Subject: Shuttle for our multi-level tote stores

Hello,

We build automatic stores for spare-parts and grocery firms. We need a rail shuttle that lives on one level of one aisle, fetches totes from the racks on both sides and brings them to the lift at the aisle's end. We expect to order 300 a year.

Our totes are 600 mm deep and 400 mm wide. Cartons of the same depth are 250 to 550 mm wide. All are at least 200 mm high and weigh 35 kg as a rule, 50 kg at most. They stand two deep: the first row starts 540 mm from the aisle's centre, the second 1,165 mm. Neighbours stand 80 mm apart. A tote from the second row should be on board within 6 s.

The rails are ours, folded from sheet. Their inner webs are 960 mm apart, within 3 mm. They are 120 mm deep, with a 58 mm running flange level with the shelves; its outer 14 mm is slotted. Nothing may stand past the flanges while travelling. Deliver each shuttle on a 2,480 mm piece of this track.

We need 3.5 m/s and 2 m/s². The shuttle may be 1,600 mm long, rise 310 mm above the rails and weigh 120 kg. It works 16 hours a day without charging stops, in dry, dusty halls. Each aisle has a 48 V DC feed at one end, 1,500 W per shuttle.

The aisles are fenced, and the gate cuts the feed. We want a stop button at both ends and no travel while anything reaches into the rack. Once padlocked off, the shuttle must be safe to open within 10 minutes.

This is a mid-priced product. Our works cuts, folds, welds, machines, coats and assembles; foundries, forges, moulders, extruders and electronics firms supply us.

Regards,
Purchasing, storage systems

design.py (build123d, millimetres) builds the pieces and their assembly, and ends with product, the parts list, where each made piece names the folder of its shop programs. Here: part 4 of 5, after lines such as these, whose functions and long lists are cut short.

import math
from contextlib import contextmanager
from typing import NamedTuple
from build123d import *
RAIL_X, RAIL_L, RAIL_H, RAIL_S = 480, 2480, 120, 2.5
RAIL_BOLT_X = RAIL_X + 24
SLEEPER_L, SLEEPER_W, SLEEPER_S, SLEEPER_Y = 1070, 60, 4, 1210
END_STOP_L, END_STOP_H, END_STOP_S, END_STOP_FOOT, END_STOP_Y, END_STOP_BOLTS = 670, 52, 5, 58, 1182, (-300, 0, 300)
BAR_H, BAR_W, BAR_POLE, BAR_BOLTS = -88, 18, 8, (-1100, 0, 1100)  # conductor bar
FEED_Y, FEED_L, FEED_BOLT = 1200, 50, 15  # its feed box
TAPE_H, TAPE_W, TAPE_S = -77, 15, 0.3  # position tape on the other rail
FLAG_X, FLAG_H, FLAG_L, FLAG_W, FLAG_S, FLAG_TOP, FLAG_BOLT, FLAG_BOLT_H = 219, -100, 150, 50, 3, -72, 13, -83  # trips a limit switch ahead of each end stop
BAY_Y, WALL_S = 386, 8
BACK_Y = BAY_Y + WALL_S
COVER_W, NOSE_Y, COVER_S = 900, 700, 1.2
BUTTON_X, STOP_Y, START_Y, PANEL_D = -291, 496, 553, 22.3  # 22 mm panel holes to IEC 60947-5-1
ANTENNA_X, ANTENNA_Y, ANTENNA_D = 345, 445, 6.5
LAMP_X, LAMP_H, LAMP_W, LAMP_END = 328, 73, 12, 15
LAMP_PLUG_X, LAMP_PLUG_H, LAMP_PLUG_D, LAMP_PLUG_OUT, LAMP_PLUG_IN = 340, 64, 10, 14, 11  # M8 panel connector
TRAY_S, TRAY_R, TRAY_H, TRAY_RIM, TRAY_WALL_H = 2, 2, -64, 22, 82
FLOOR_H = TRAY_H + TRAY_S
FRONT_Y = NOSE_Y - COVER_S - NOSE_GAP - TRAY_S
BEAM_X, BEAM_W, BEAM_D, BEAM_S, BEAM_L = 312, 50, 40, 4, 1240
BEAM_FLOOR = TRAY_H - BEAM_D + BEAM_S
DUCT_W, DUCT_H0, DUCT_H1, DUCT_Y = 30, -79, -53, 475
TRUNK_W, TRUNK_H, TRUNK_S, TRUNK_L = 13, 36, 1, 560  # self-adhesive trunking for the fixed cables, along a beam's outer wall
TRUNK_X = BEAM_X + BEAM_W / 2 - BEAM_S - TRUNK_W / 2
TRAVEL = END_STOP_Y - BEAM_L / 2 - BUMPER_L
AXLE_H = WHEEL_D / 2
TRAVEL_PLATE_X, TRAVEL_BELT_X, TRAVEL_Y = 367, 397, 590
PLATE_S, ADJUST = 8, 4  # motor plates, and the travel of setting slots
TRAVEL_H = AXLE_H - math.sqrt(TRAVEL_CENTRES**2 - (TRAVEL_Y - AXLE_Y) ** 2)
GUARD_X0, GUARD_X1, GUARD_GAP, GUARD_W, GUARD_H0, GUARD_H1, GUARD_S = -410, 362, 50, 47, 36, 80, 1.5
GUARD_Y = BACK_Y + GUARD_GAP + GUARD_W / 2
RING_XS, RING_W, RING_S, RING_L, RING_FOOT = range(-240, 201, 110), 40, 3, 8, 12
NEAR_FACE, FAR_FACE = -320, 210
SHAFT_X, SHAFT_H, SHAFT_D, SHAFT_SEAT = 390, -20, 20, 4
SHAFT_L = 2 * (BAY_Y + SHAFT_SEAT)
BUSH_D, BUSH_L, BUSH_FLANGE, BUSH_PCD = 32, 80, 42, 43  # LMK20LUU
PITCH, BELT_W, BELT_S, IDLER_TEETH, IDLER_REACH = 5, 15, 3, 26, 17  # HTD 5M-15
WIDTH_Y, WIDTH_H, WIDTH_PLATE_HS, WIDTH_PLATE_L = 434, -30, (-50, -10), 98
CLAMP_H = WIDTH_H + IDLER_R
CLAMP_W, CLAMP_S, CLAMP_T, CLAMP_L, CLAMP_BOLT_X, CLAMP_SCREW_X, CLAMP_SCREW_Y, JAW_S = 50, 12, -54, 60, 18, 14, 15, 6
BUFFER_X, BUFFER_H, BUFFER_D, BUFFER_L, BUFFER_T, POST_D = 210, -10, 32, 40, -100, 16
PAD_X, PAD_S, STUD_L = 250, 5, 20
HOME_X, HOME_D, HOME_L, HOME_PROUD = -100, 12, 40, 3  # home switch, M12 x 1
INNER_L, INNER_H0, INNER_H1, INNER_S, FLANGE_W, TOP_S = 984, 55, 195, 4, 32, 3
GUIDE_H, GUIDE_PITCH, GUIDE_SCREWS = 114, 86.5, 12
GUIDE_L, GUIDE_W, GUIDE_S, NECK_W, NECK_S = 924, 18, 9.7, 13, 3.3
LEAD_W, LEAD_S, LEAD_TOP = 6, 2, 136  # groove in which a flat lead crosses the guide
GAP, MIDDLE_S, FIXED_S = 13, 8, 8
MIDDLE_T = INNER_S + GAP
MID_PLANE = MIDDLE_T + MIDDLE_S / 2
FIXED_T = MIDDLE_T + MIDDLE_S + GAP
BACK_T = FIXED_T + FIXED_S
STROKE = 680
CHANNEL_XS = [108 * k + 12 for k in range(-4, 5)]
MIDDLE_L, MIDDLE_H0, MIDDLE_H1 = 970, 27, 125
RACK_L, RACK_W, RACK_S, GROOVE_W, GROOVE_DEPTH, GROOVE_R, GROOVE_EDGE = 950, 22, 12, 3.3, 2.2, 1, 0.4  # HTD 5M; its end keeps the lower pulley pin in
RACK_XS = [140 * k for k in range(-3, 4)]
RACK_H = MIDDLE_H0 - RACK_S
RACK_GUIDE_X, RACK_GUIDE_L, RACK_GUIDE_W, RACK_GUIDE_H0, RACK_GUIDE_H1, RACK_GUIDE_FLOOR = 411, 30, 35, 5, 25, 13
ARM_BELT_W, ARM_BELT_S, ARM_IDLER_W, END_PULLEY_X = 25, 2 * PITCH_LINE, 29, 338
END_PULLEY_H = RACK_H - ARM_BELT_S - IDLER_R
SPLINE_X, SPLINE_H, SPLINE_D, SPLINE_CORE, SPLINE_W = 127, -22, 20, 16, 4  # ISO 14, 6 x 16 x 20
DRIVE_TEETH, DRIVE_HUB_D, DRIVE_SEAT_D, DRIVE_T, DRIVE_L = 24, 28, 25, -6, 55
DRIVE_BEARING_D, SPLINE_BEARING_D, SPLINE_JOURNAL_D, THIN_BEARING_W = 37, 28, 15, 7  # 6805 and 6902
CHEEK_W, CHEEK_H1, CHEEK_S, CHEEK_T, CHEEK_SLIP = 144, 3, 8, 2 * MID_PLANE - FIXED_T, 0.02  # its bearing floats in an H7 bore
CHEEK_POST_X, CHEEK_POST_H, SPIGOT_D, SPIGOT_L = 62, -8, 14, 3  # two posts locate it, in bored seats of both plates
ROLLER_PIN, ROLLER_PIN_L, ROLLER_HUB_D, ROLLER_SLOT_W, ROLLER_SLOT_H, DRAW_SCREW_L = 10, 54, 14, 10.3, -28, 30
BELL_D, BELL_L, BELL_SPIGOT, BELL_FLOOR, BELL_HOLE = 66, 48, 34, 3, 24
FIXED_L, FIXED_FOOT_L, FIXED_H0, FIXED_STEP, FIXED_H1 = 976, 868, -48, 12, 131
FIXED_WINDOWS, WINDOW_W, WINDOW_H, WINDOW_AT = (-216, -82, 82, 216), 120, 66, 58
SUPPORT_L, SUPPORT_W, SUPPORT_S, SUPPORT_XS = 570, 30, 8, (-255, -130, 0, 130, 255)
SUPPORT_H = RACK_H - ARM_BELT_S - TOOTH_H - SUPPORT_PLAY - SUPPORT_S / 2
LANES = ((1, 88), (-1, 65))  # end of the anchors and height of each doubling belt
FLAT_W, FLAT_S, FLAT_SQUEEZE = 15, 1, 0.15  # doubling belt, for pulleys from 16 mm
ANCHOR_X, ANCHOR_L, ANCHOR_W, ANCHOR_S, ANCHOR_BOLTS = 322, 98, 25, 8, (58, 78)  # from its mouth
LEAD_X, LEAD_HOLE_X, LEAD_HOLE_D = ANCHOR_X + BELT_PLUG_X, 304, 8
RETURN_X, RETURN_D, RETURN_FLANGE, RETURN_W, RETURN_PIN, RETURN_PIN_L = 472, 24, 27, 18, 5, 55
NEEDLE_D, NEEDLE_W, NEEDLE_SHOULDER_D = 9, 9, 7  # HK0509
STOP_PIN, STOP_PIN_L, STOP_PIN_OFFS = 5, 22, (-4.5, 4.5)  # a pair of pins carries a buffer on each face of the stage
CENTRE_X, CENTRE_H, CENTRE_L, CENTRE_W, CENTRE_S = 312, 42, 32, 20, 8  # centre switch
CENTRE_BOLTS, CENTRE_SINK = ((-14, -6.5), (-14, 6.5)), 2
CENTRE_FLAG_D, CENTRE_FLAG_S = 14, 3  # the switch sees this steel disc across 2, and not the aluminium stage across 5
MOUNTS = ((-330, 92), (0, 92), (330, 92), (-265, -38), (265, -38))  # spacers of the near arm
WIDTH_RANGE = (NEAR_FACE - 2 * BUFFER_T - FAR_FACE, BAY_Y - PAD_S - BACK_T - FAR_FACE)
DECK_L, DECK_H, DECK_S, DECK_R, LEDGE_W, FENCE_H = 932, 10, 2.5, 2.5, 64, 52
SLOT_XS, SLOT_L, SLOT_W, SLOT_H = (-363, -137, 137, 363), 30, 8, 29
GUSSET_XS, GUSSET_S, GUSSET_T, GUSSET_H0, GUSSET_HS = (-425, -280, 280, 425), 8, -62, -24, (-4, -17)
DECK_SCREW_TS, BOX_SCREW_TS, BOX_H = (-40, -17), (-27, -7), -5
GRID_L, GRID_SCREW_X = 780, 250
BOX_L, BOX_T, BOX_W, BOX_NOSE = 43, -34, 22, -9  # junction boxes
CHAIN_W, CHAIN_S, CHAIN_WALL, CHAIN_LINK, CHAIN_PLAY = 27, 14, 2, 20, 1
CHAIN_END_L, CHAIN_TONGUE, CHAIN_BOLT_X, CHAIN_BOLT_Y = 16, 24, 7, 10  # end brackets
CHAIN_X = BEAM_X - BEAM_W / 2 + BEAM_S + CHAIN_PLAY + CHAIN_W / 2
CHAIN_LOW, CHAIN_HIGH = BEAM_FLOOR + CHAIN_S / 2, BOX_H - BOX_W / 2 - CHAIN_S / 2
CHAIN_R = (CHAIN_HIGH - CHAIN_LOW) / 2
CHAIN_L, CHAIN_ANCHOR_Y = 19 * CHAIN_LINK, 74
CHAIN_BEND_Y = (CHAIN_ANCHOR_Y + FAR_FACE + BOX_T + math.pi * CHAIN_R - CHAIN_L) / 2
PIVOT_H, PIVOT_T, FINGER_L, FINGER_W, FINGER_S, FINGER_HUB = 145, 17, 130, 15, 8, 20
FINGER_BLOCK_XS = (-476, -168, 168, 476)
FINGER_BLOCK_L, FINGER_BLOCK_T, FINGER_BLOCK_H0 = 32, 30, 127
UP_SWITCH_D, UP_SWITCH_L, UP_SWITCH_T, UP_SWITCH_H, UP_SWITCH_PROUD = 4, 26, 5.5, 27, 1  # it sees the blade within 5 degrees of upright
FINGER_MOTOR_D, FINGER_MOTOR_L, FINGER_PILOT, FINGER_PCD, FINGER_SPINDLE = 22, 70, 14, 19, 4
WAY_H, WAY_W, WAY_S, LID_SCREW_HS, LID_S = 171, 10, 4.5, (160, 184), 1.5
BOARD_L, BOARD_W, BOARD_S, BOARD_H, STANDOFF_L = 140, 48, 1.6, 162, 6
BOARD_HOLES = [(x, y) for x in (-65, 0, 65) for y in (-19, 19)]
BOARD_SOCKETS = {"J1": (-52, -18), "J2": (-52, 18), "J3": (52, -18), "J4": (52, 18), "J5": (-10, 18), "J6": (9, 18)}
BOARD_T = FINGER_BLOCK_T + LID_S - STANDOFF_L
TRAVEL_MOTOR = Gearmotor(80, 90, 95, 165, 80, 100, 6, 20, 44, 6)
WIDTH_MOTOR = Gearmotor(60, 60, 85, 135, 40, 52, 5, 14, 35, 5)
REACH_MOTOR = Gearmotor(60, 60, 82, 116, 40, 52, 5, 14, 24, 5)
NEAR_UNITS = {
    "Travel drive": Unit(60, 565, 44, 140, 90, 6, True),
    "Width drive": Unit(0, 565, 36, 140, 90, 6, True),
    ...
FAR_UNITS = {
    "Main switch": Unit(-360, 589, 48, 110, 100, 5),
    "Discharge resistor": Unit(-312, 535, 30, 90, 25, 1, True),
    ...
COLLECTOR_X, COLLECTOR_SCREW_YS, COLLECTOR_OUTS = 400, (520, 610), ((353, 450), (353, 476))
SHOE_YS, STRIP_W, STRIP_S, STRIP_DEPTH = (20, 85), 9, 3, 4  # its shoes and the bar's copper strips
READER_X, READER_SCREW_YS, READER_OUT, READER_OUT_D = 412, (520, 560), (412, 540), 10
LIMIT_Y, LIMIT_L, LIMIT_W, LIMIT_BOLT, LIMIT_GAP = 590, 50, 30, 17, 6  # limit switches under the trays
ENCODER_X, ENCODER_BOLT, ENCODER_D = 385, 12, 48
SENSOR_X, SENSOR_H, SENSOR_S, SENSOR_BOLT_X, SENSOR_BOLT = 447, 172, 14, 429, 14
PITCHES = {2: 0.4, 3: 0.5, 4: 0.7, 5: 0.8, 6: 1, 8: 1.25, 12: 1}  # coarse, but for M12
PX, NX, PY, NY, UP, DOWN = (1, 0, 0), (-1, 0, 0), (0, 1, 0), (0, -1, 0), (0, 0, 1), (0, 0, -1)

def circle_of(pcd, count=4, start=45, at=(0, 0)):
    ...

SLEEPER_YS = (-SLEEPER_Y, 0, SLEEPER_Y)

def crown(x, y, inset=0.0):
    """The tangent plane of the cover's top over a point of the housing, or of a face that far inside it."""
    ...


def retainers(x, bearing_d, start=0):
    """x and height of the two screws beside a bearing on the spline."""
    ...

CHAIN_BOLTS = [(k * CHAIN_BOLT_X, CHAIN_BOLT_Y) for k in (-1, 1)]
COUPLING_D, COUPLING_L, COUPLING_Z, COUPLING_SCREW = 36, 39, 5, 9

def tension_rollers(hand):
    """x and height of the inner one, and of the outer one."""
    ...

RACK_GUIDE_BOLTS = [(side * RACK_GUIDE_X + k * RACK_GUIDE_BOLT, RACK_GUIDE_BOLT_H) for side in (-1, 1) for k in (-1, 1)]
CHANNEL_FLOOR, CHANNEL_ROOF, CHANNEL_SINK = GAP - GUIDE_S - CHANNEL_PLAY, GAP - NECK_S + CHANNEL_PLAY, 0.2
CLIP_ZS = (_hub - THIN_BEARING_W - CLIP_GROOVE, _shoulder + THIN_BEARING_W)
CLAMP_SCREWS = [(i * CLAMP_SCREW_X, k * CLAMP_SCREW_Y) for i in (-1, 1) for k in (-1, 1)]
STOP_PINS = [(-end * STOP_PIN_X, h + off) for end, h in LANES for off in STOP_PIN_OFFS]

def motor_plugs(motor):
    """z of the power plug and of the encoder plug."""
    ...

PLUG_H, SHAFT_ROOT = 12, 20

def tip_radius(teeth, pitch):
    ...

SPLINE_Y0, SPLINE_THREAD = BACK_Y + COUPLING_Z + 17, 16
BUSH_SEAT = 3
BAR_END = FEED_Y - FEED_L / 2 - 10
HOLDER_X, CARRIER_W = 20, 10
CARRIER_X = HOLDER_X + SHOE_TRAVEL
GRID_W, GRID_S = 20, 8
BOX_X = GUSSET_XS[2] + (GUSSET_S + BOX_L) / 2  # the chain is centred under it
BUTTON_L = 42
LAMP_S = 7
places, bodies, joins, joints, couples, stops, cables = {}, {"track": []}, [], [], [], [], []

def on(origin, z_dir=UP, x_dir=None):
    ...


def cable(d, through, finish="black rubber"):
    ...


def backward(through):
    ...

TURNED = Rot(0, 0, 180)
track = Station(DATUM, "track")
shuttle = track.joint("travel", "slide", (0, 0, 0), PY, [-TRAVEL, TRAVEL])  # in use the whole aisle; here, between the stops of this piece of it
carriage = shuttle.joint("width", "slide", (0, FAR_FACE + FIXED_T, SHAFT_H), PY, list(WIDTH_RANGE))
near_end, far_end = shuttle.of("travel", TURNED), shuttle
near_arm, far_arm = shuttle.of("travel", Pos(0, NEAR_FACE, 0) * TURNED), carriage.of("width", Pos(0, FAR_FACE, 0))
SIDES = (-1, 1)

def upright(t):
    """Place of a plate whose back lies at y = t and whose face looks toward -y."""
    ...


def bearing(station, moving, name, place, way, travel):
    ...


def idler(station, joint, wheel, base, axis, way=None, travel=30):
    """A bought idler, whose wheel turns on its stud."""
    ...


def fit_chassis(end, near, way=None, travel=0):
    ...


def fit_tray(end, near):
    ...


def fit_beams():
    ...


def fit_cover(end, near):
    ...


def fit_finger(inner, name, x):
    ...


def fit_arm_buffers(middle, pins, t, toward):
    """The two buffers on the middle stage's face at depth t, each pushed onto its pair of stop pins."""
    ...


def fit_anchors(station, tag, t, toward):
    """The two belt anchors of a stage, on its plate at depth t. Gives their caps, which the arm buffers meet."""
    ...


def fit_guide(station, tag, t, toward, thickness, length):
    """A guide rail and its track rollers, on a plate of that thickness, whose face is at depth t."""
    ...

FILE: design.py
def fit_arm(arm, hand, way, travel):
    tag, x = "far" if hand > 0 else "near", hand * SPLINE_X
    right = (hand, 0, 0)
    middle = arm.joint("telescope" if hand < 0 else "far middle", "slide", (0, FIXED_T - GUIDE_S, GUIDE_H), right, [-STROKE, STROKE])
    inner = middle.joint(tag + " inner", "slide", (0, INNER_S + GUIDE_S, GUIDE_H), right, [-STROKE, STROKE])
    turning = arm.joint(tag + " drive pulley", "hinge", (x, FIXED_T, SPLINE_H), (0, hand, 0))
    back = lambda kind, m, length, seats: arm.screws(kind, m, length, [(x, BACK_T, h) for x, h in seats], PY)
    with arm.group(tag + " arm", way, travel):
        plate = arm.put("Far fixed stage" if hand > 0 else "Near fixed stage", upright(BACK_T))
        fit_guide(arm, tag + " fixed", FIXED_T, NY, FIXED_S, 16)
        rings = bearing(arm, turning, "Pulley bearing", on((x, BACK_T - THIN_BEARING_W, SPLINE_H), PY), PY, 15)
        arm.screws("Button", 4, 8, [(at, BACK_T, h) for at, h in retainers(x, DRIVE_BEARING_D)], PY, "Retaining washer")
        with turning.group(turning.body, NY, 20):
            sleeve = turning.put("Spline sleeve", on((x, DRIVE_T, SPLINE_H), PY, PX))
            pulley = turning.put("Drive pulley", on((x, MID_PLANE, SPLINE_H), PY, PX), NY, 30)
        joins.extend([[pulley, sleeve, "press"], [rings[0], sleeve, "press"], [rings[1], plate, "press"]])
        turning.put("Circlip", on((x, DRIVE_T + CLIP_ZS[1] + 0.05, SPLINE_H), PY), PY, 10)
        outboard = bearing(arm, turning, "Pulley bearing", on((x, CHEEK_T - THIN_BEARING_W, SPLINE_H), PY), NY, 15)
        joins.append([outboard[0], sleeve, "press"])
        turning.put("Circlip", on((x, DRIVE_T + CLIP_ZS[0] + 0.05, SPLINE_H), PY), NY, 10)
        posts, rollers, wheels = [x + k * CHEEK_POST_X for k in SIDES], sorted(tension_rollers(hand)), []
        arm.put("Cheek post", [on((at, MID_PLANE, CHEEK_POST_H), NY) for at in posts], NY, 15)
        back("Button", 6, 16, [(at, CHEEK_POST_H) for at in posts])
        for side, (at, h) in zip(SIDES, rollers):
            name = f"{tag} toothed idler {side:+}"
            wheels.append((name, idler(arm, name, "Toothed idler", (side * END_PULLEY_X, FIXED_T, END_PULLEY_H), NY)))
            back("Hex", 6, 16, [(side * END_PULLEY_X, END_PULLEY_H)])
            name, place = f"{tag} tension roller {side:+}", on((at, MID_PLANE, h), NY, PX)
            arm.put("Roller pin", place, NY, 15)
            arm.screws("Cap", 4, DRAW_SCREW_L, [(at, FIXED_T + FIXED_S / 2, FIXED_H0)], DOWN)
            parts = [arm.copy("Tension roller hub", place), arm.joint(name, "hinge", (at, MID_PLANE, h), NY).copy("Tension roller", place)]
            arm.step(parts, NY, ROLLER_PIN_L)
            wheels.append((name, parts[1]))
        arm.put("Belt support", Pos(0, FIXED_T, SUPPORT_H), NY, 30)
        back("Button", 4, 16, [(x, SUPPORT_H) for x in SUPPORT_XS])
        belt = arm.put("Far telescope belt" if hand > 0 else "Near telescope belt", upright(MID_PLANE), in_place="wound")  # endless, and laid over its pulleys
        arm.put("Cheek", Pos(x, 0, 0) * upright(CHEEK_T), NY, 20)
        arm.screws("Button", 6, 16, [(at, CHEEK_T - CHEEK_S, CHEEK_POST_H) for at in posts], NY)
        arm.screws("Cap", 4, DRAW_SCREW_L, [(at, CHEEK_T - CHEEK_S / 2, FIXED_H0) for at, _ in rollers], DOWN)
        arm.put("Rack guide", [Pos(side * RACK_GUIDE_X, MID_PLANE, 0) for side in SIDES], NY, 20)
        back("Button", 4, 16, RACK_GUIDE_BOLTS)
        arm.put("Deck bracket", [on((x - GUSSET_S / 2, 0, 0), PX, PY) for x in GUSSET_XS], NY, 45)
        back("Button", 5, 20, [(x, h) for x in GUSSET_XS for h in GUSSET_HS])
        for side in SIDES:
            with arm.group(f"{tag} junction box {side:+}", NY, 40):
                arm.put("Junction box", Pos(side * BOX_X, 0, BOX_H))
                if hand > 0:
                    arm.put("Chain bracket", Pos(side * CHAIN_X, BOX_T, BOX_H - BOX_W / 2) * Rot(0, 180, 0), DOWN, 20)
                    arm.screws("Button", 3, 6, [(side * CHAIN_X + x, BOX_T + t, BOX_H - BOX_W / 2 - CHAIN_WALL) for x, t in CHAIN_BOLTS], DOWN)
            arm.screws("Button", 4, 16, [(side * (GUSSET_XS[2] - GUSSET_S / 2), t, BOX_H) for t in BOX_SCREW_TS], (-side, 0, 0))
        arm.put("Buffer post", [on((side * BUFFER_X, FIXED_T, BUFFER_H), NY) for side in SIDES], NY, 45)
        back("Button", 6, 16, [(side * BUFFER_X, BUFFER_H) for side in SIDES])
        arm.put("Buffer", [on((side * BUFFER_X, BUFFER_T + BUFFER_L, BUFFER_H), NY) for side in SIDES], NY, STUD_L + 2)
        arm.put("Centre switch", on((CENTRE_X, FIXED_T, CENTRE_H), NY, PX), NY, 15)
        arm.screws("Button", 3, 12, [(CENTRE_X + x, FIXED_T - CENTRE_S + CENTRE_SINK, CENTRE_H + h) for x, h in CENTRE_BOLTS], NY)
        if hand > 0:
            arm.put("Linear bushing", [on((side * SHAFT_X, FIXED_T, SHAFT_H), NY, PX) for side in SIDES], NY, 45)
            arm.screws("Cap", 5, 10, [(x, FIXED_T - BUSH_SEAT, h) for side in SIDES for x, h in circle_of(BUSH_PCD, at=(side * SHAFT_X, SHAFT_H))], NY)
            arm.put("Belt clamp", Pos(0, CLAMP_T + CLAMP_L / 2, CLAMP_H), NY, 45)
            back("Button", 5, 20, [(k * CLAMP_BOLT_X, CLAMP_H + CLAMP_S / 2) for k in SIDES])
        else:
            arm.put("Arm spacer", [on((x, BACK_T, h), PY) for x, h in MOUNTS], PY, 10)
        with arm.group(tag + " deck", UP, 30):
            arm.put("Deck", Pos())
            arm.put("Light grid", Pos(0, 0, SLOT_H), PY, 15)
            arm.screws("Countersunk", 3, 8, [(side * GRID_SCREW_X, -DECK_S, SLOT_H) for side in SIDES], NY)
        arm.screws("Countersunk", 3, 8, [(x, t, DECK_H) for x in GUSSET_XS for t in DECK_SCREW_TS], UP)

        with arm.group(tag + " middle stage", PX, 1000):
            stage = middle.put("Middle stage", upright(MIDDLE_T + MIDDLE_S) * Pos(0, MIDDLE_H0))
            middle.put("Centre flag", on((CENTRE_X, MIDDLE_T + MIDDLE_S, CENTRE_H), PY), PY, 10)
            middle.screws("Countersunk", 3, 8, [(CENTRE_X, MIDDLE_T + MIDDLE_S + CENTRE_FLAG_S, CENTRE_H)], PY)
            for side in SIDES:
                t = MID_PLANE + side * MIDDLE_S / 2
                middle.put("Guide channel", on((0, t, GUIDE_H), (0, side, 0), (side, 0, 0)), (0, side, 0), 15)
                middle.screws("Countersunk", 4, 10, [(side * x, t + side * (CHANNEL_FLOOR - CHANNEL_SINK), GUIDE_H) for x in CHANNEL_XS], (0, side, 0))
            pins = middle.put("Stop pin", [on((x, MID_PLANE - STOP_PIN_L / 2, h), PY) for x, h in STOP_PINS], NY, 25)
            joins.extend([pin, stage, "press"] for pin in pins)
            inner_buffers = fit_arm_buffers(middle, pins, MIDDLE_T, NY)
            fixed_buffers = fit_arm_buffers(middle, pins, MIDDLE_T + MIDDLE_S, PY)
            for end, h in LANES:
                at = (-end * RETURN_X, MID_PLANE, h)
                spinning = middle.joint(f"{tag} return pulley {end:+}", "hinge", at, UP)
                with spinning.group(spinning.body, (-end, 0, 0), 30):
                    sheave = spinning.put("Return pulley", on(at))
                    joins.append([spinning.put("Needle bearing", on(at) * Pos(0, 0, -NEEDLE_W / 2), UP, 15), sheave, "press"])
                pin = middle.put("Pulley pin", on((*at[:2], MIDDLE_H1 if end > 0 else MIDDLE_H0), (0, 0, -end)), (0, 0, end), 55)
                joins.append([pin, stage, "press"])
            rack = middle.put("Rack", Pos(0, MID_PLANE + RACK_W / 2, MIDDLE_H0) * Rot(180, 0, 0), DOWN, 15)
            middle.screws("Cap", 3, 12, [(x, MID_PLANE, RACK_H + 6) for x in RACK_XS], DOWN)
        fixed_caps = fit_anchors(arm, tag + " fixed", FIXED_T, NY)

        with arm.group(tag + " inner stage", PX, 1000):
            inner.put("Inner stage", Pos(0, 0, GUIDE_H))
            for k, x in enumerate(FINGER_BLOCK_XS[::hand], 1):
                fit_finger(inner, f"{tag} finger {k}", x)
            fit_guide(inner, tag + " inner", INNER_S, PY, INNER_S, 12)
            with arm.group(tag + " lid", PY, 30):
                place = on((0, FINGER_BLOCK_T + LID_S, BOARD_H), NY, PX)
                lid = inner.put("Lid", place)
                joins.extend([standoff, lid, "press"] for standoff in inner.put("Standoff", [place * Pos(*p) for p in BOARD_HOLES], PY, 10))
                inner.put("Finger board", place * Pos(0, 0, STANDOFF_L), NY, 10)
                inner.screws("Button", 3, 6, [(x, BOARD_T - BOARD_S, BOARD_H + h) for x, h in BOARD_HOLES], NY)
            inner.screws("Button", 3, 6, [(x, FINGER_BLOCK_T + LID_S, h) for x in FINGER_BLOCK_XS for h in LID_SCREW_HS], PY)
        inner_caps = fit_anchors(inner, tag + " inner", INNER_S, PY)

    feed = DRIVE_TEETH * PITCH / 360
    if hand > 0:
        couples.append({"follows": "far drive pulley", "drive": "spline", "ratio": 1, "between": [sleeve, "Spline shaft-1"]})
        couples.append({"follows": middle.body, "drive": turning.body, "ratio": -feed, "between": [rack, pulley], "belt": belt})
    else:
        couples.append({"follows": turning.body, "drive": middle.body, "ratio": -1 / feed, "between": [pulley, rack], "belt": belt})
        couples.append({"follows": "spline", "drive": turning.body, "ratio": 1, "between": ["Spline shaft-1", sleeve]})
    couples.extend({"follows": name, "drive": turning.body, "between": [wheel, pulley], "belt": belt, "crossed": True} for name, wheel in wheels)
    couples.append({"follows": inner.body, "drive": middle.body, "ratio": 1, "cable": True})  # by the two flat doubling belts
    for k, (end, _) in enumerate(LANES):
        stops.append({"joint": middle.body, "at": hand * end * STROKE, "between": [fixed_buffers[k], fixed_caps[k]]})
        stops.append({"joint": inner.body, "at": -hand * end * STROKE, "between": [inner_buffers[k], inner_caps[k]]})
    wire_arm(arm, middle, inner)


def fit_track():
    with track.group("track"):
        track.put("Sleeper", Pos(0, SLEEPER_YS[1], -RAIL_H))
        track.put("Rail", [Pos(side * RAIL_X, 0, 0) * Rot(0, 0, 90 - 90 * side) for side in SIDES], UP, 20)
        track.put("Sleeper", [Pos(0, y, -RAIL_H) for y in SLEEPER_YS[::2]], DOWN, 20)
        feet = [(side * RAIL_BOLT_X, y) for side in SIDES for y in SLEEPER_YS]
        track.screws("Hex", 6, 20, [(*p, -RAIL_H - SLEEPER_S) for p in feet], DOWN, "Washer M6")
        track.put("Lock nut", [Pos(*p, RAIL_S - RAIL_H) for p in feet], UP, 15)
        track.put("End stop", [Rot(0, 0, turn) * Pos(0, END_STOP_Y, -RAIL_H) for turn in (180, 0)], UP, 20)
        bolts = [(x, y) for x in END_STOP_BOLTS for y in SLEEPER_YS[::2]]
        track.screws("Hex", 6, 20, [(*p, END_STOP_S - RAIL_H) for p in bolts], UP)
        track.put("Lock nut", [on((*p, -RAIL_H - SLEEPER_S), DOWN) for p in bolts], DOWN, 15)
        for end in (track.of("track", TURNED), track):
            end.put("Limit flag", Pos(FLAG_X, END_STOP_Y, 0), NY, 20)
            end.screws("Hex", 6, 20, [(FLAG_X + k * FLAG_BOLT, END_STOP_Y - FLAG_S, FLAG_BOLT_H) for k in SIDES], NY)
            end.put("Lock nut", [on((FLAG_X + k * FLAG_BOLT, END_STOP_Y + END_STOP_S, FLAG_BOLT_H), PY) for k in SIDES], PY, 15)
        joins.append([track.put("Position tape", Pos(RAIL_X, 0, TAPE_H), NX, 20), "Rail-2", "glue"])


def fit_shuttle():
    with shuttle.group("shuttle", UP, 130):
        fit_chassis(near_end, True)
        fit_arm(near_arm, -1, NY, SHAFT_L)
        near_end.screws("Cap", 6, 16, [(x, BACK_Y, h) for x, h in MOUNTS], PY)
        spline = shuttle.of("spline")
        spline.put("Spline shaft", on((SPLINE_X, -SPLINE_Y0, SPLINE_H), PY, PX), PY, 150)
        spline.screws("Set", 5, 8, [(SPLINE_X, -BACK_Y - COUPLING_Z - COUPLING_SCREW, SPLINE_H + SPLINE_D / 2 + 8)], UP)
        fit_arm(far_arm, 1, PY, 250)
        fit_chassis(far_end, False, PY, 20)
        far_end.screws("Cap", 8, 20, [(side * SHAFT_X, BACK_Y, SHAFT_H) for side in SIDES], PY)
        spline.screws("Button", 6, 16, [(SPLINE_X, BAY_Y + THIN_BEARING_W, SPLINE_H)], PY, "Spline washer")
        shuttle.put("Width belt", on((0, 0, WIDTH_H), PX, PY), in_place="threaded")
        far_arm.put("Belt jaw", Pos(0, CLAMP_T + CLAMP_L / 2, CLAMP_H), path=[[0, 0, -8], [-40, 0, 0], [0, 0, -60]])
        far_arm.screws("Cap", 4, 12, [(x, CLAMP_T + CLAMP_L / 2 + y, CLAMP_H - JAW_S) for x, y in CLAMP_SCREWS], DOWN)
        fit_tray(near_end, True)
        fit_tray(far_end, False)
        fit_beams()
        fit_cover(near_end, True)
        fit_cover(far_end, False)
    strips = [track.copy("Conductor strip", Pos(BAR_W - STRIP_DEPTH - RAIL_X, 0, BAR_H + k * BAR_POLE)) for k in SIDES]
    track.step([track.copy("Conductor bar", Pos(-RAIL_X, 0, BAR_H)), *strips], PY, 2000)
    track.put("Feed box", Pos(-RAIL_X, FEED_Y, BAR_H), PY, 70)
    track.screws("Button", 4, 12, [(-RAIL_X - RAIL_S, y, BAR_H) for y in (*BAR_BOLTS, FEED_Y - FEED_BOLT, FEED_Y + FEED_BOLT)], NX)
    couples.append({"follows": "travel pulley", "drive": "drive axle", "between": ["Motor pulley-1", "Axle pulley-1"], "belt": "Travel belt-1"})
    couples.insert(0, {"follows": "width pulley", "drive": "width", "ratio": -360 / (IDLER_TEETH * PITCH), "between": ["Width pulley-1", "Belt clamp-1"], "belt": "Width belt-1"})
    stops.extend([{"joint": "travel", "at": -TRAVEL, "between": ["Bumper-1", "End stop-1"]}, {"joint": "travel", "at": TRAVEL, "between": ["Bumper-3", "End stop-2"]},
                  {"joint": "width", "at": WIDTH_RANGE[0], "between": ["Buffer-3", "Buffer-2"]}, {"joint": "width", "at": WIDTH_RANGE[1], "between": ["Far fixed stage-1", "Stop pad-1"]}])


# At the joint: motor torque x gearbox x efficiency, over the radius of wheel or pulley.
# The current limits hold the width drive, and the telescope's peak, to what the teeth of their belts bear.
drives = [
    {"joint": "travel", "by": ["Travel gearmotor-1", "Travel gearmotor shaft-1"], "rated": 175, "peak": 520, "speed": 3960, "brake": True},
    {"joint": "width", "by": ["Width gearmotor-1", "Width gearmotor shaft-1"], "rated": 300, "peak": 400, "speed": 320, "brake": True},
    {"joint": "telescope", "by": ["Telescope gearmotor-1", "Telescope gearmotor shaft-1"], "rated": 720, "peak": 950, "speed": 500},
]


# ======== Wiring
STRANDS = 6


def wire_arm(arm, middle, inner):
    belt_t = RETURN_D / 2 + FLAT_S / 2
    for end, h in LANES:
        mouth, turn = end * ANCHOR_X, -end * RETURN_X
        for k in range(STRANDS):  # one flat belt, drawn as strands side by side
            z = h + (k / (STRANDS - 1) - 0.5) * (FLAT_W - FLAT_S)
            way = [(arm, (mouth, MID_PLANE + belt_t, z), (-end, 0, 0)), (middle, (turn, MID_PLANE + belt_t, z), (-end, 0, 0)), (middle, (turn - end * belt_t, MID_PLANE, z), NY),
                   (middle, (turn, MID_PLANE - belt_t, z), (end, 0, 0)), (inner, (mouth, MID_PLANE - belt_t, z), (end, 0, 0))]
            cable(FLAT_S, [[station.body, station.point(p), station.way(v)] for station, p, v in way], "#5fae7a rubber")

    # From the junction boxes, through the fixed stage and up its back, to the belt plugs and the centre switch; and round the idler to the light grid
    behind, switch = BACK_T + 3, (CENTRE_X + CENTRE_W / 2 - CENTRE_L, FIXED_T - CENTRE_S / 2, CENTRE_H)
    for end, h in LANES:
        x = end * (LEAD_HOLE_X + 0.5)
        arm.lead(2, [(x, 0, BOX_H - 1.5), (x, behind, BOX_H - 1.5), (end * LEAD_X, behind, h), (end * LEAD_X, FIXED_T - 0.5, h)])
    x, window = LEAD_HOLE_X - 0.5, FIXED_WINDOWS[-1] + WINDOW_W / 2 - 8
    arm.lead(2, [(x, 0, BOX_H + 0.5), (x, behind, BOX_H + 0.5), (window, behind, CENTRE_H), (window, *switch[1:]), switch])
    x = 14 - GRID_L / 2
    arm.lead(2, [(-BOX_X - BOX_L / 2, -2.5, BOX_H + 5), (x + 14, -2.5, BOX_H + 5), (x, 3, BOX_H + 5), (x, 3, SLOT_H - GRID_W / 2)])

    # In the inner stage: belt plugs, gearmotors and up switches to the finger board. The flat leads are bonded into their grooves.
    socket = lambda name: (BOARD_SOCKETS[name][0], BOARD_T - BOARD_S - 6, BOARD_H + BOARD_SOCKETS[name][1])
    over, way_t = 8.5, FINGER_BLOCK_T - 2.1
    for end, h in LANES:
        x, t, z = socket("J6" if end > 0 else "J5")
        sunk_t, flat, lane = INNER_S - LEAD_S + 0.7, INNER_S + 0.75, WAY_H - 3
        groove = [(end * LEAD_X, depth, height) for depth, height in ((INNER_S + 0.5, h - 2), (sunk_t, h + 1.5), (sunk_t, LEAD_TOP - 6), (flat, LEAD_TOP), (flat, lane))]
        inner.lead(1, groove + [(end * 300, flat, lane), (end * 240, way_t, lane), (end * 140, way_t, lane), (end * 90, over, lane), (x + end * 20, over, lane), (x, over, z), (x, t, z)],
                   "#c9b98a plastic")
        switches = [(end * (x + FINGER_BLOCK_L / 2 + UP_SWITCH_PROUD - UP_SWITCH_L), PIVOT_T + UP_SWITCH_T, PIVOT_H + UP_SWITCH_H) for x in FINGER_BLOCK_XS[2:]]
        tails = [end * (x - FINGER_BLOCK_L / 2 - FINGER_MOTOR_L) for x in FINGER_BLOCK_XS[2:]]
        x, t, z = socket("J3" if end > 0 else "J1")
        inner.lead(2.5, [(tails[0], PIVOT_T, PIVOT_H), (tails[0] - end * 5, PIVOT_T, PIVOT_H), (tails[0] - end * 16, over, z), (x, over, z), (x, t, z)])
        x, lane = x - end * 4, switches[0][2]
        inner.lead(1.5, [switches[0], (end * 140, *switches[0][1:]), (end * 100, over, lane - 8), (x, over, lane - 8), (x, over, z), (x, t, z)])
        x, t, z = socket("J4" if end > 0 else "J2")
        lane = WAY_H + 2
        inner.lead(2.5, [(tails[1], PIVOT_T, PIVOT_H), (tails[1] - end * 20, PIVOT_T, PIVOT_H), (end * 280, way_t, lane), (end * 140, way_t, lane), (end * 90, over, z), (x, over, z), (x, t, z)])
        x, lane = x - end * 4, WAY_H - 0.8
        inner.lead(1.5, [switches[1], (end * 420, *switches[1][1:]), (end * 380, way_t, lane), (end * 140, way_t, lane), (end * 90, over, z - 4), (x, over, z - 4), (x, t, z)])


def plug(name, k, side=0):
    """The top of a unit's plug; where two leads share it, each takes a side."""
    unit = (NEAR_UNITS | FAR_UNITS)[name]
    return (unit.x + 4 * side, unit.y + unit.plug(k), FLOOR_H + unit.high + PLUG_H)


def run(start, finish, way):
    """Corners of a lead that rises from one point and comes down on another: straight across at a height, or along a lane (row, level) of the cable rings."""
    if not isinstance(way, tuple):
        return [start, (*start[:2], way), (*finish[:2], way), finish]
    y, h = GUARD_Y + way[0] * LANE_PITCH, GUARD_H1 + RING_S + RING_W / 2 + way[1] * LANE_PITCH
    return [start, (*start[:2], h), (start[0], y, h), (finish[0], y, h), (*finish[:2], h), finish]


def arch(end, d, start, finish, way, finish_as="black rubber"):
    end.lead(d, run(start, finish, way), finish_as)


def link(end, start, finish, h):
    """Both poles of a 48 V link, one arch inside the other."""
    outward = math.copysign(1, plug(*start)[0] - plug(*finish)[0])
    for pole, colour in zip(SIDES, POLES):
        arch(end, LINK_D, plug(*start, pole * outward), plug(*finish, -pole * outward), h + 4 * pole, colour)


def into_beam(end, d, start, way, x, row):
    """From a plug, over the axle's guard, and down through a ring on the bulkhead to a row of the window in its tongue."""
    y, level = row
    return end.route(d, [*run(start, (x, y, level), way), (x, BAY_Y - 8, level)])


def along_beam(station, x, y, h, way):
    return [[station.body, station.point((x, y, h)), station.way(way)]]


LINK_D, CORE_D, TWIN_D = 5, 6.5, 6  # single cores of 6 and of 10 mm2; cables of the 24 V branches (2 x 0.75 mm2) and of signals
LANE_PITCH, CHAIN_PITCH = 7, 8
UPPER_ROW, LOWER_ROW = (416, DUCT_H1 - 8), (426, DUCT_H0 + 6)  # y of the drop, and height in the window
POWER, FEEDBACK, POLES = "#e0701c rubber", "#3b8a4a rubber", ("blue rubber", "red rubber")

def wire_shuttle():
    near, far = near_end, far_end
    # Supply
    for k, (pole, out, colour) in enumerate(zip(SIDES, COLLECTOR_OUTS, POLES)):
        h, x, fuse = BAR_H + pole * BAR_POLE, COLLECTOR_X + CARRIER_X + CARRIER_W / 2, plug("Fuse holder", k)
        track.lead(7, [(BAR_W - STRIP_DEPTH - STRIP_S / 2 - RAIL_X, y, h) for y in (FEED_Y - FEED_L / 2, BAR_END)], colour)
        near.lead(LINK_D, [(x, COLLECTOR_SCREW_YS[0], h), (x, out[1], h), *run((*out, BAR_H - BAR_POLE), fuse, 12)], colour)
    link(near, ("Fuse holder", 3), ("Blocking diode", 1), 16)
    arch(near, 4, plug("Fuse holder", 2), plug("Feed monitor", 0), (2, -1))
    link(near, ("Contactor", 0), ("Distribution block", 1), 34)
    link(near, ("Distribution block", 2), ("Travel drive", 0), 62)
    link(near, ("Distribution block", 3), ("Width drive", 3), 60)
    link(near, ("Distribution block", 0), ("Telescope drive", 0), 60)
    arch(near, 7, plug("Travel drive", 5), plug("Braking resistor", 0), 68)
    # Motors, with the brakes in their cables, and their encoders
    travel = [(TRAVEL_PLATE_X + z, TRAVEL_Y, TRAVEL_H + TRAVEL_MOTOR.frame / 2 + PLUG_H) for z in motor_plugs(TRAVEL_MOTOR)]
    width = [(IDLER_REACH + PLATE_S - z, WIDTH_Y, WIDTH_H + WIDTH_MOTOR.frame / 2 + PLUG_H) for z in motor_plugs(WIDTH_MOTOR)]
    reach = [(-SPLINE_X, BACK_Y + BELL_L - z, SPLINE_H + REACH_MOTOR.frame / 2 + PLUG_H) for z in motor_plugs(REACH_MOTOR)]
    for drive, (power, encoder), d, ways in (("Travel drive", travel, 9, (94, 96)), ("Width drive", width, 6, ((1, 0), (2, 2))), ("Telescope drive", reach, 6, (60, 60))):
        arch(near, d, power, plug(drive, 1), ways[0], POWER)
        arch(near, 5, encoder, plug(drive, 2), ways[1], FEEDBACK)
    # Bus and stop circuit
    arch(near, 4, plug("Terminal module", 8, 1), plug("Telescope drive", 5), 54)
    arch(near, 4, plug("Telescope drive", 3), plug("Width drive", 4), 56)
    arch(near, 4, plug("Width drive", 5), plug("Travel drive", 4), 54)
    arch(near, 4, plug("Terminal module", 4), plug("Contactor", 2), (2, 1))
    arch(near, 4, plug("Feed monitor", 1), plug("Terminal module", 9), 42)
    limit, low = (FLAG_X, LIMIT_Y, TRAY_H), (FLAG_X, 530, -45)
    near.lead(3, [limit, (*limit[:2], low[2]), *run(low, plug("Terminal module", 1), (2, -2))])
    arch(far, 3, limit, plug("Safety relay", 4), 56)
    link(far, ("Main switch", 3), ("Capacitor module", 0), 72)
    link(far, ("Main switch", 4), ("Converter", 1), 72)
    arch(far, 5, plug("Main switch", 2), plug("Discharge resistor", 0), 76)
    # 24 V and its branches
    arch(far, 7, plug("Converter", 0), plug("Branch fuses", 2), (2, 1))
    arch(far, 4, plug("Branch fuses", 3), plug("Safety relay", 3), 56)
    arch(far, 4, plug("Branch fuses", 1), plug("Controller", 5), 46)
    arch(far, 4, plug("Branch fuses", 5), plug("Finger relay", 4), 42)
    arch(far, 4, plug("Branch fuses", 4), plug("Finger relay", 2), 40)
    arch(far, 4, plug("Safety relay", 5), plug("Finger relay", 3), 56)
    arch(far, 4, plug("Controller", 11), plug("Safety relay", 8), 70)
    arch(far, 5, plug("Controller", 9), plug("Radio", 1), 50)
    # Sensors
    arch(far, 3, (*READER_OUT, TRAY_H), plug("Safety relay", 7), 58)
    arch(far, 3, (ENCODER_X, BACK_Y + 30, AXLE_H + 7), plug("Safety relay", 6, 1), 84)
    arch(far, 3, plug("Safety relay", 6, -1), plug("Controller", 7), 68)
    tail = (HOME_X, BAY_Y - HOME_PROUD + HOME_L, SHAFT_H)
    far.lead(3, [tail, *run((HOME_X, tail[1] + 12, SHAFT_H), plug("Controller", 2), (0, -1))])
    for side, finish, way in ((-1, plug("Controller", 8), (1, 2)), (1, plug("Controller", 6), (1, 1))):
        x = side * SENSOR_BOLT_X
        far.lead(3, [(x, BAY_Y, SENSOR_H), (x, 420, SENSOR_H), *run((side * (GUARD_X1 - 5), 420, SENSOR_H), finish, way)])
    base = crown(ANTENNA_X, ANTENNA_Y, 9)
    start = plug("Radio", 0)
    far.lead(3, [base.origin, base.origin - base.z_dir * 40, (*start[:2], 100), start])
    # Buttons and lamps of the covers. The lamps are unplugged from below; the slack that lets a cover be lifted is left off
    for end, y, finish, way in ((near, STOP_Y, plug("Terminal module", 5), 108), (near, START_Y, plug("Terminal module", 7), 92),
                                (far, STOP_Y, plug("Safety relay", 0), (-1, -2)), (far, START_Y, plug("Controller", 0), (2, -2))):
        base = crown(BUTTON_X, y, BUTTON_L)
        below = base.origin - base.z_dir * 12
        end.lead(4, [base.origin, *run(tuple(below), finish, way)])
    for end, side, finish, way in ((near, -1, plug("Terminal module", 10), 32), (near, 1, plug("Terminal module", 0), (-1, -2)),
                                   (far, -1, plug("Controller", 4), (1, 0)), (far, 1, plug("Controller", 10), 30)):
        x, h, lamp, socket = side * LAMP_PLUG_X, LAMP_PLUG_H, NOSE_Y - COVER_S - LAMP_S, FRONT_Y + TRAY_S
        tail, between = x + side * 25, (lamp + socket + LAMP_PLUG_OUT) / 2
        end.lead(3, [(tail, lamp, LAMP_H), (tail, between, LAMP_H), (x, between, h), (x, socket + LAMP_PLUG_OUT, h)])
        end.lead(3, [(x, socket - LAMP_PLUG_IN, h), *run((x, FRONT_Y - 24, h), finish, way)])
    # Between the housings, in the trunking. On the left the 48 V to the main switch and back; on the right the near fingers' 24 V, the near housing's, the stop circuit and CAN
    left = [(plug("Blocking diode", 0, 1), 84, plug("Main switch", 0, -1), 84), (plug("Blocking diode", 0, -1), 84, plug("Main switch", 0, 1), 88),
            (plug("Contactor", 1, 1), (1, 0), plug("Main switch", 1, -1), 126), (plug("Contactor", 1, -1), (-1, 0), plug("Main switch", 1, 1), 124)]
    right = [(plug("Terminal module", 6, -1), 130, plug("Finger relay", 0), 88), (plug("Terminal module", 6, 1), 84, plug("Branch fuses", 0), 92),
             (plug("Terminal module", 3, -1), 104, plug("Safety relay", 2), 124), (plug("Terminal module", 8, -1), 126, plug("Controller", 3), (2, 0))]
    for side, d, colours, runs in ((-1, CORE_D, POLES * 2, left), (1, TWIN_D, ["black rubber"] * 4, right)):
        for k, (start, near_way, finish, far_way) in enumerate(runs):
            x = side * (BEAM_X + (1.5 - k) * LANE_PITCH)
            lying = [along_beam(shuttle, side * TRUNK_X, y, BEAM_FLOOR + 5 + k * LANE_PITCH, PY)[0] for y in (-TRUNK_L / 2 - 5, TRUNK_L / 2 + 5)]
            cable(d, into_beam(near, d, start, near_way, -x, UPPER_ROW) + lying + backward(into_beam(far, d, finish, far_way, x, UPPER_ROW)), colours[k])
    # To the near arm, and through the cable chains to the far one
    for side, start, way in ((-1, plug("Terminal module", 2), (1, -1)), (1, plug("Terminal module", 3, 1), 104)):
        x, level, box = side * BOX_X, LOWER_ROW[1], NEAR_FACE - BOX_T
        feed = into_beam(near, TWIN_D, start, way, -x, LOWER_ROW)
        cable(TWIN_D, feed + shuttle.route(TWIN_D, [(x, -345, level), (x, box + 24, level), (x, box + 24, BOX_H), (x, box, BOX_H)]))
    for side, k, start, way in ((-1, -1, plug("Finger relay", 1), (0, 2)), (-1, 1, plug("Controller", 1, -1), (1, -1)),
                                (1, -1, plug("Controller", 1, 1), (1, -1)), (1, 1, plug("Safety relay", 1), 88)):
        x, bend = side * CHAIN_X + k * CHAIN_PITCH / 2, shuttle.of("left chain" if side < 0 else "right chain")
        through = into_beam(far, TWIN_D, start, way, x, LOWER_ROW)
        through += along_beam(shuttle, x, 300, CHAIN_LOW, NY) + along_beam(shuttle, x, CHAIN_ANCHOR_Y - CHAIN_END_L, CHAIN_LOW, NY)
        through += (along_beam(bend, x, CHAIN_BEND_Y, CHAIN_LOW, NY) + along_beam(bend, x, CHAIN_BEND_Y - CHAIN_R, CHAIN_LOW + CHAIN_R, UP)
                    + along_beam(bend, x, CHAIN_BEND_Y, CHAIN_HIGH, PY))
        through += [along_beam(carriage, x, FAR_FACE + t, CHAIN_HIGH, PY)[0] for t in (BOX_T - CHAIN_END_L, BOX_NOSE)]
        cable(TWIN_D, through)


def female(m, start, end, pitch=None):
    return {"male": False, "d": m, "pitch": pitch or PITCHES[m], "from": list(start), "to": list(end)}


def male(m, start, end, pitch=None):
    return {**female(m, start, end, pitch), "male": True}


def made(name, material, finish, holes=()):
    threads = [female(h.d, h.at, Vector(h.at) + Vector(h.into) * h.depth) for h in holes if h.kind == "tap"]
    return {name: {"folder": name.lower().replace(" ", "_"), "material": material, "finish": finish, **({"threads": threads} if threads else {})}}


def bought(name, what, finish=None, grams=None, material=None, threads=None, **more):
    entry = {"bought": what, "finish": finish, "grams": grams, "material": material, "threads": threads, **more}
    return {name: {key: value for key, value in entry.items() if value is not None}}


def bought_gearmotor(name, what, motor, grams):
    threads = [female(motor.thread, (*p, 0), (*p, -12)) for p in circle_of(motor.pcd)]
    return bought(name, what, "#2a2c30 paint", grams, "aluminium 6061-T6", threads) | bought(name + " shaft", what, "steel", None, "steel C45")


def bought_pulley(name, what, teeth, pitch, bore, screw, grams):
    return bought(name, what, "aluminium", grams, "aluminium 6061-T6", [female(screw, (-tip_radius(teeth, pitch), 0, 0), (-bore / 2, 0, 0))])


def bought_unit(name, what, finish, grams):
    unit = (NEAR_UNITS | FAR_UNITS)[name]
    return bought(name, what, finish, grams, None, [female(4, (0, y, 0), (0, y, 9)) for y in unit.screws()])


def bought_pair(fixed, moving, what, finish, grams, material, threads):
    return bought(fixed, what, "zinc steel", grams[0], "steel C45", threads) | bought(moving, what, finish, grams[1], material)


def bought_bearing(name, size):
    return bought(name + " inner ring", f"BEARING {size}") | bought(name + " outer ring", f"BEARING {size}")
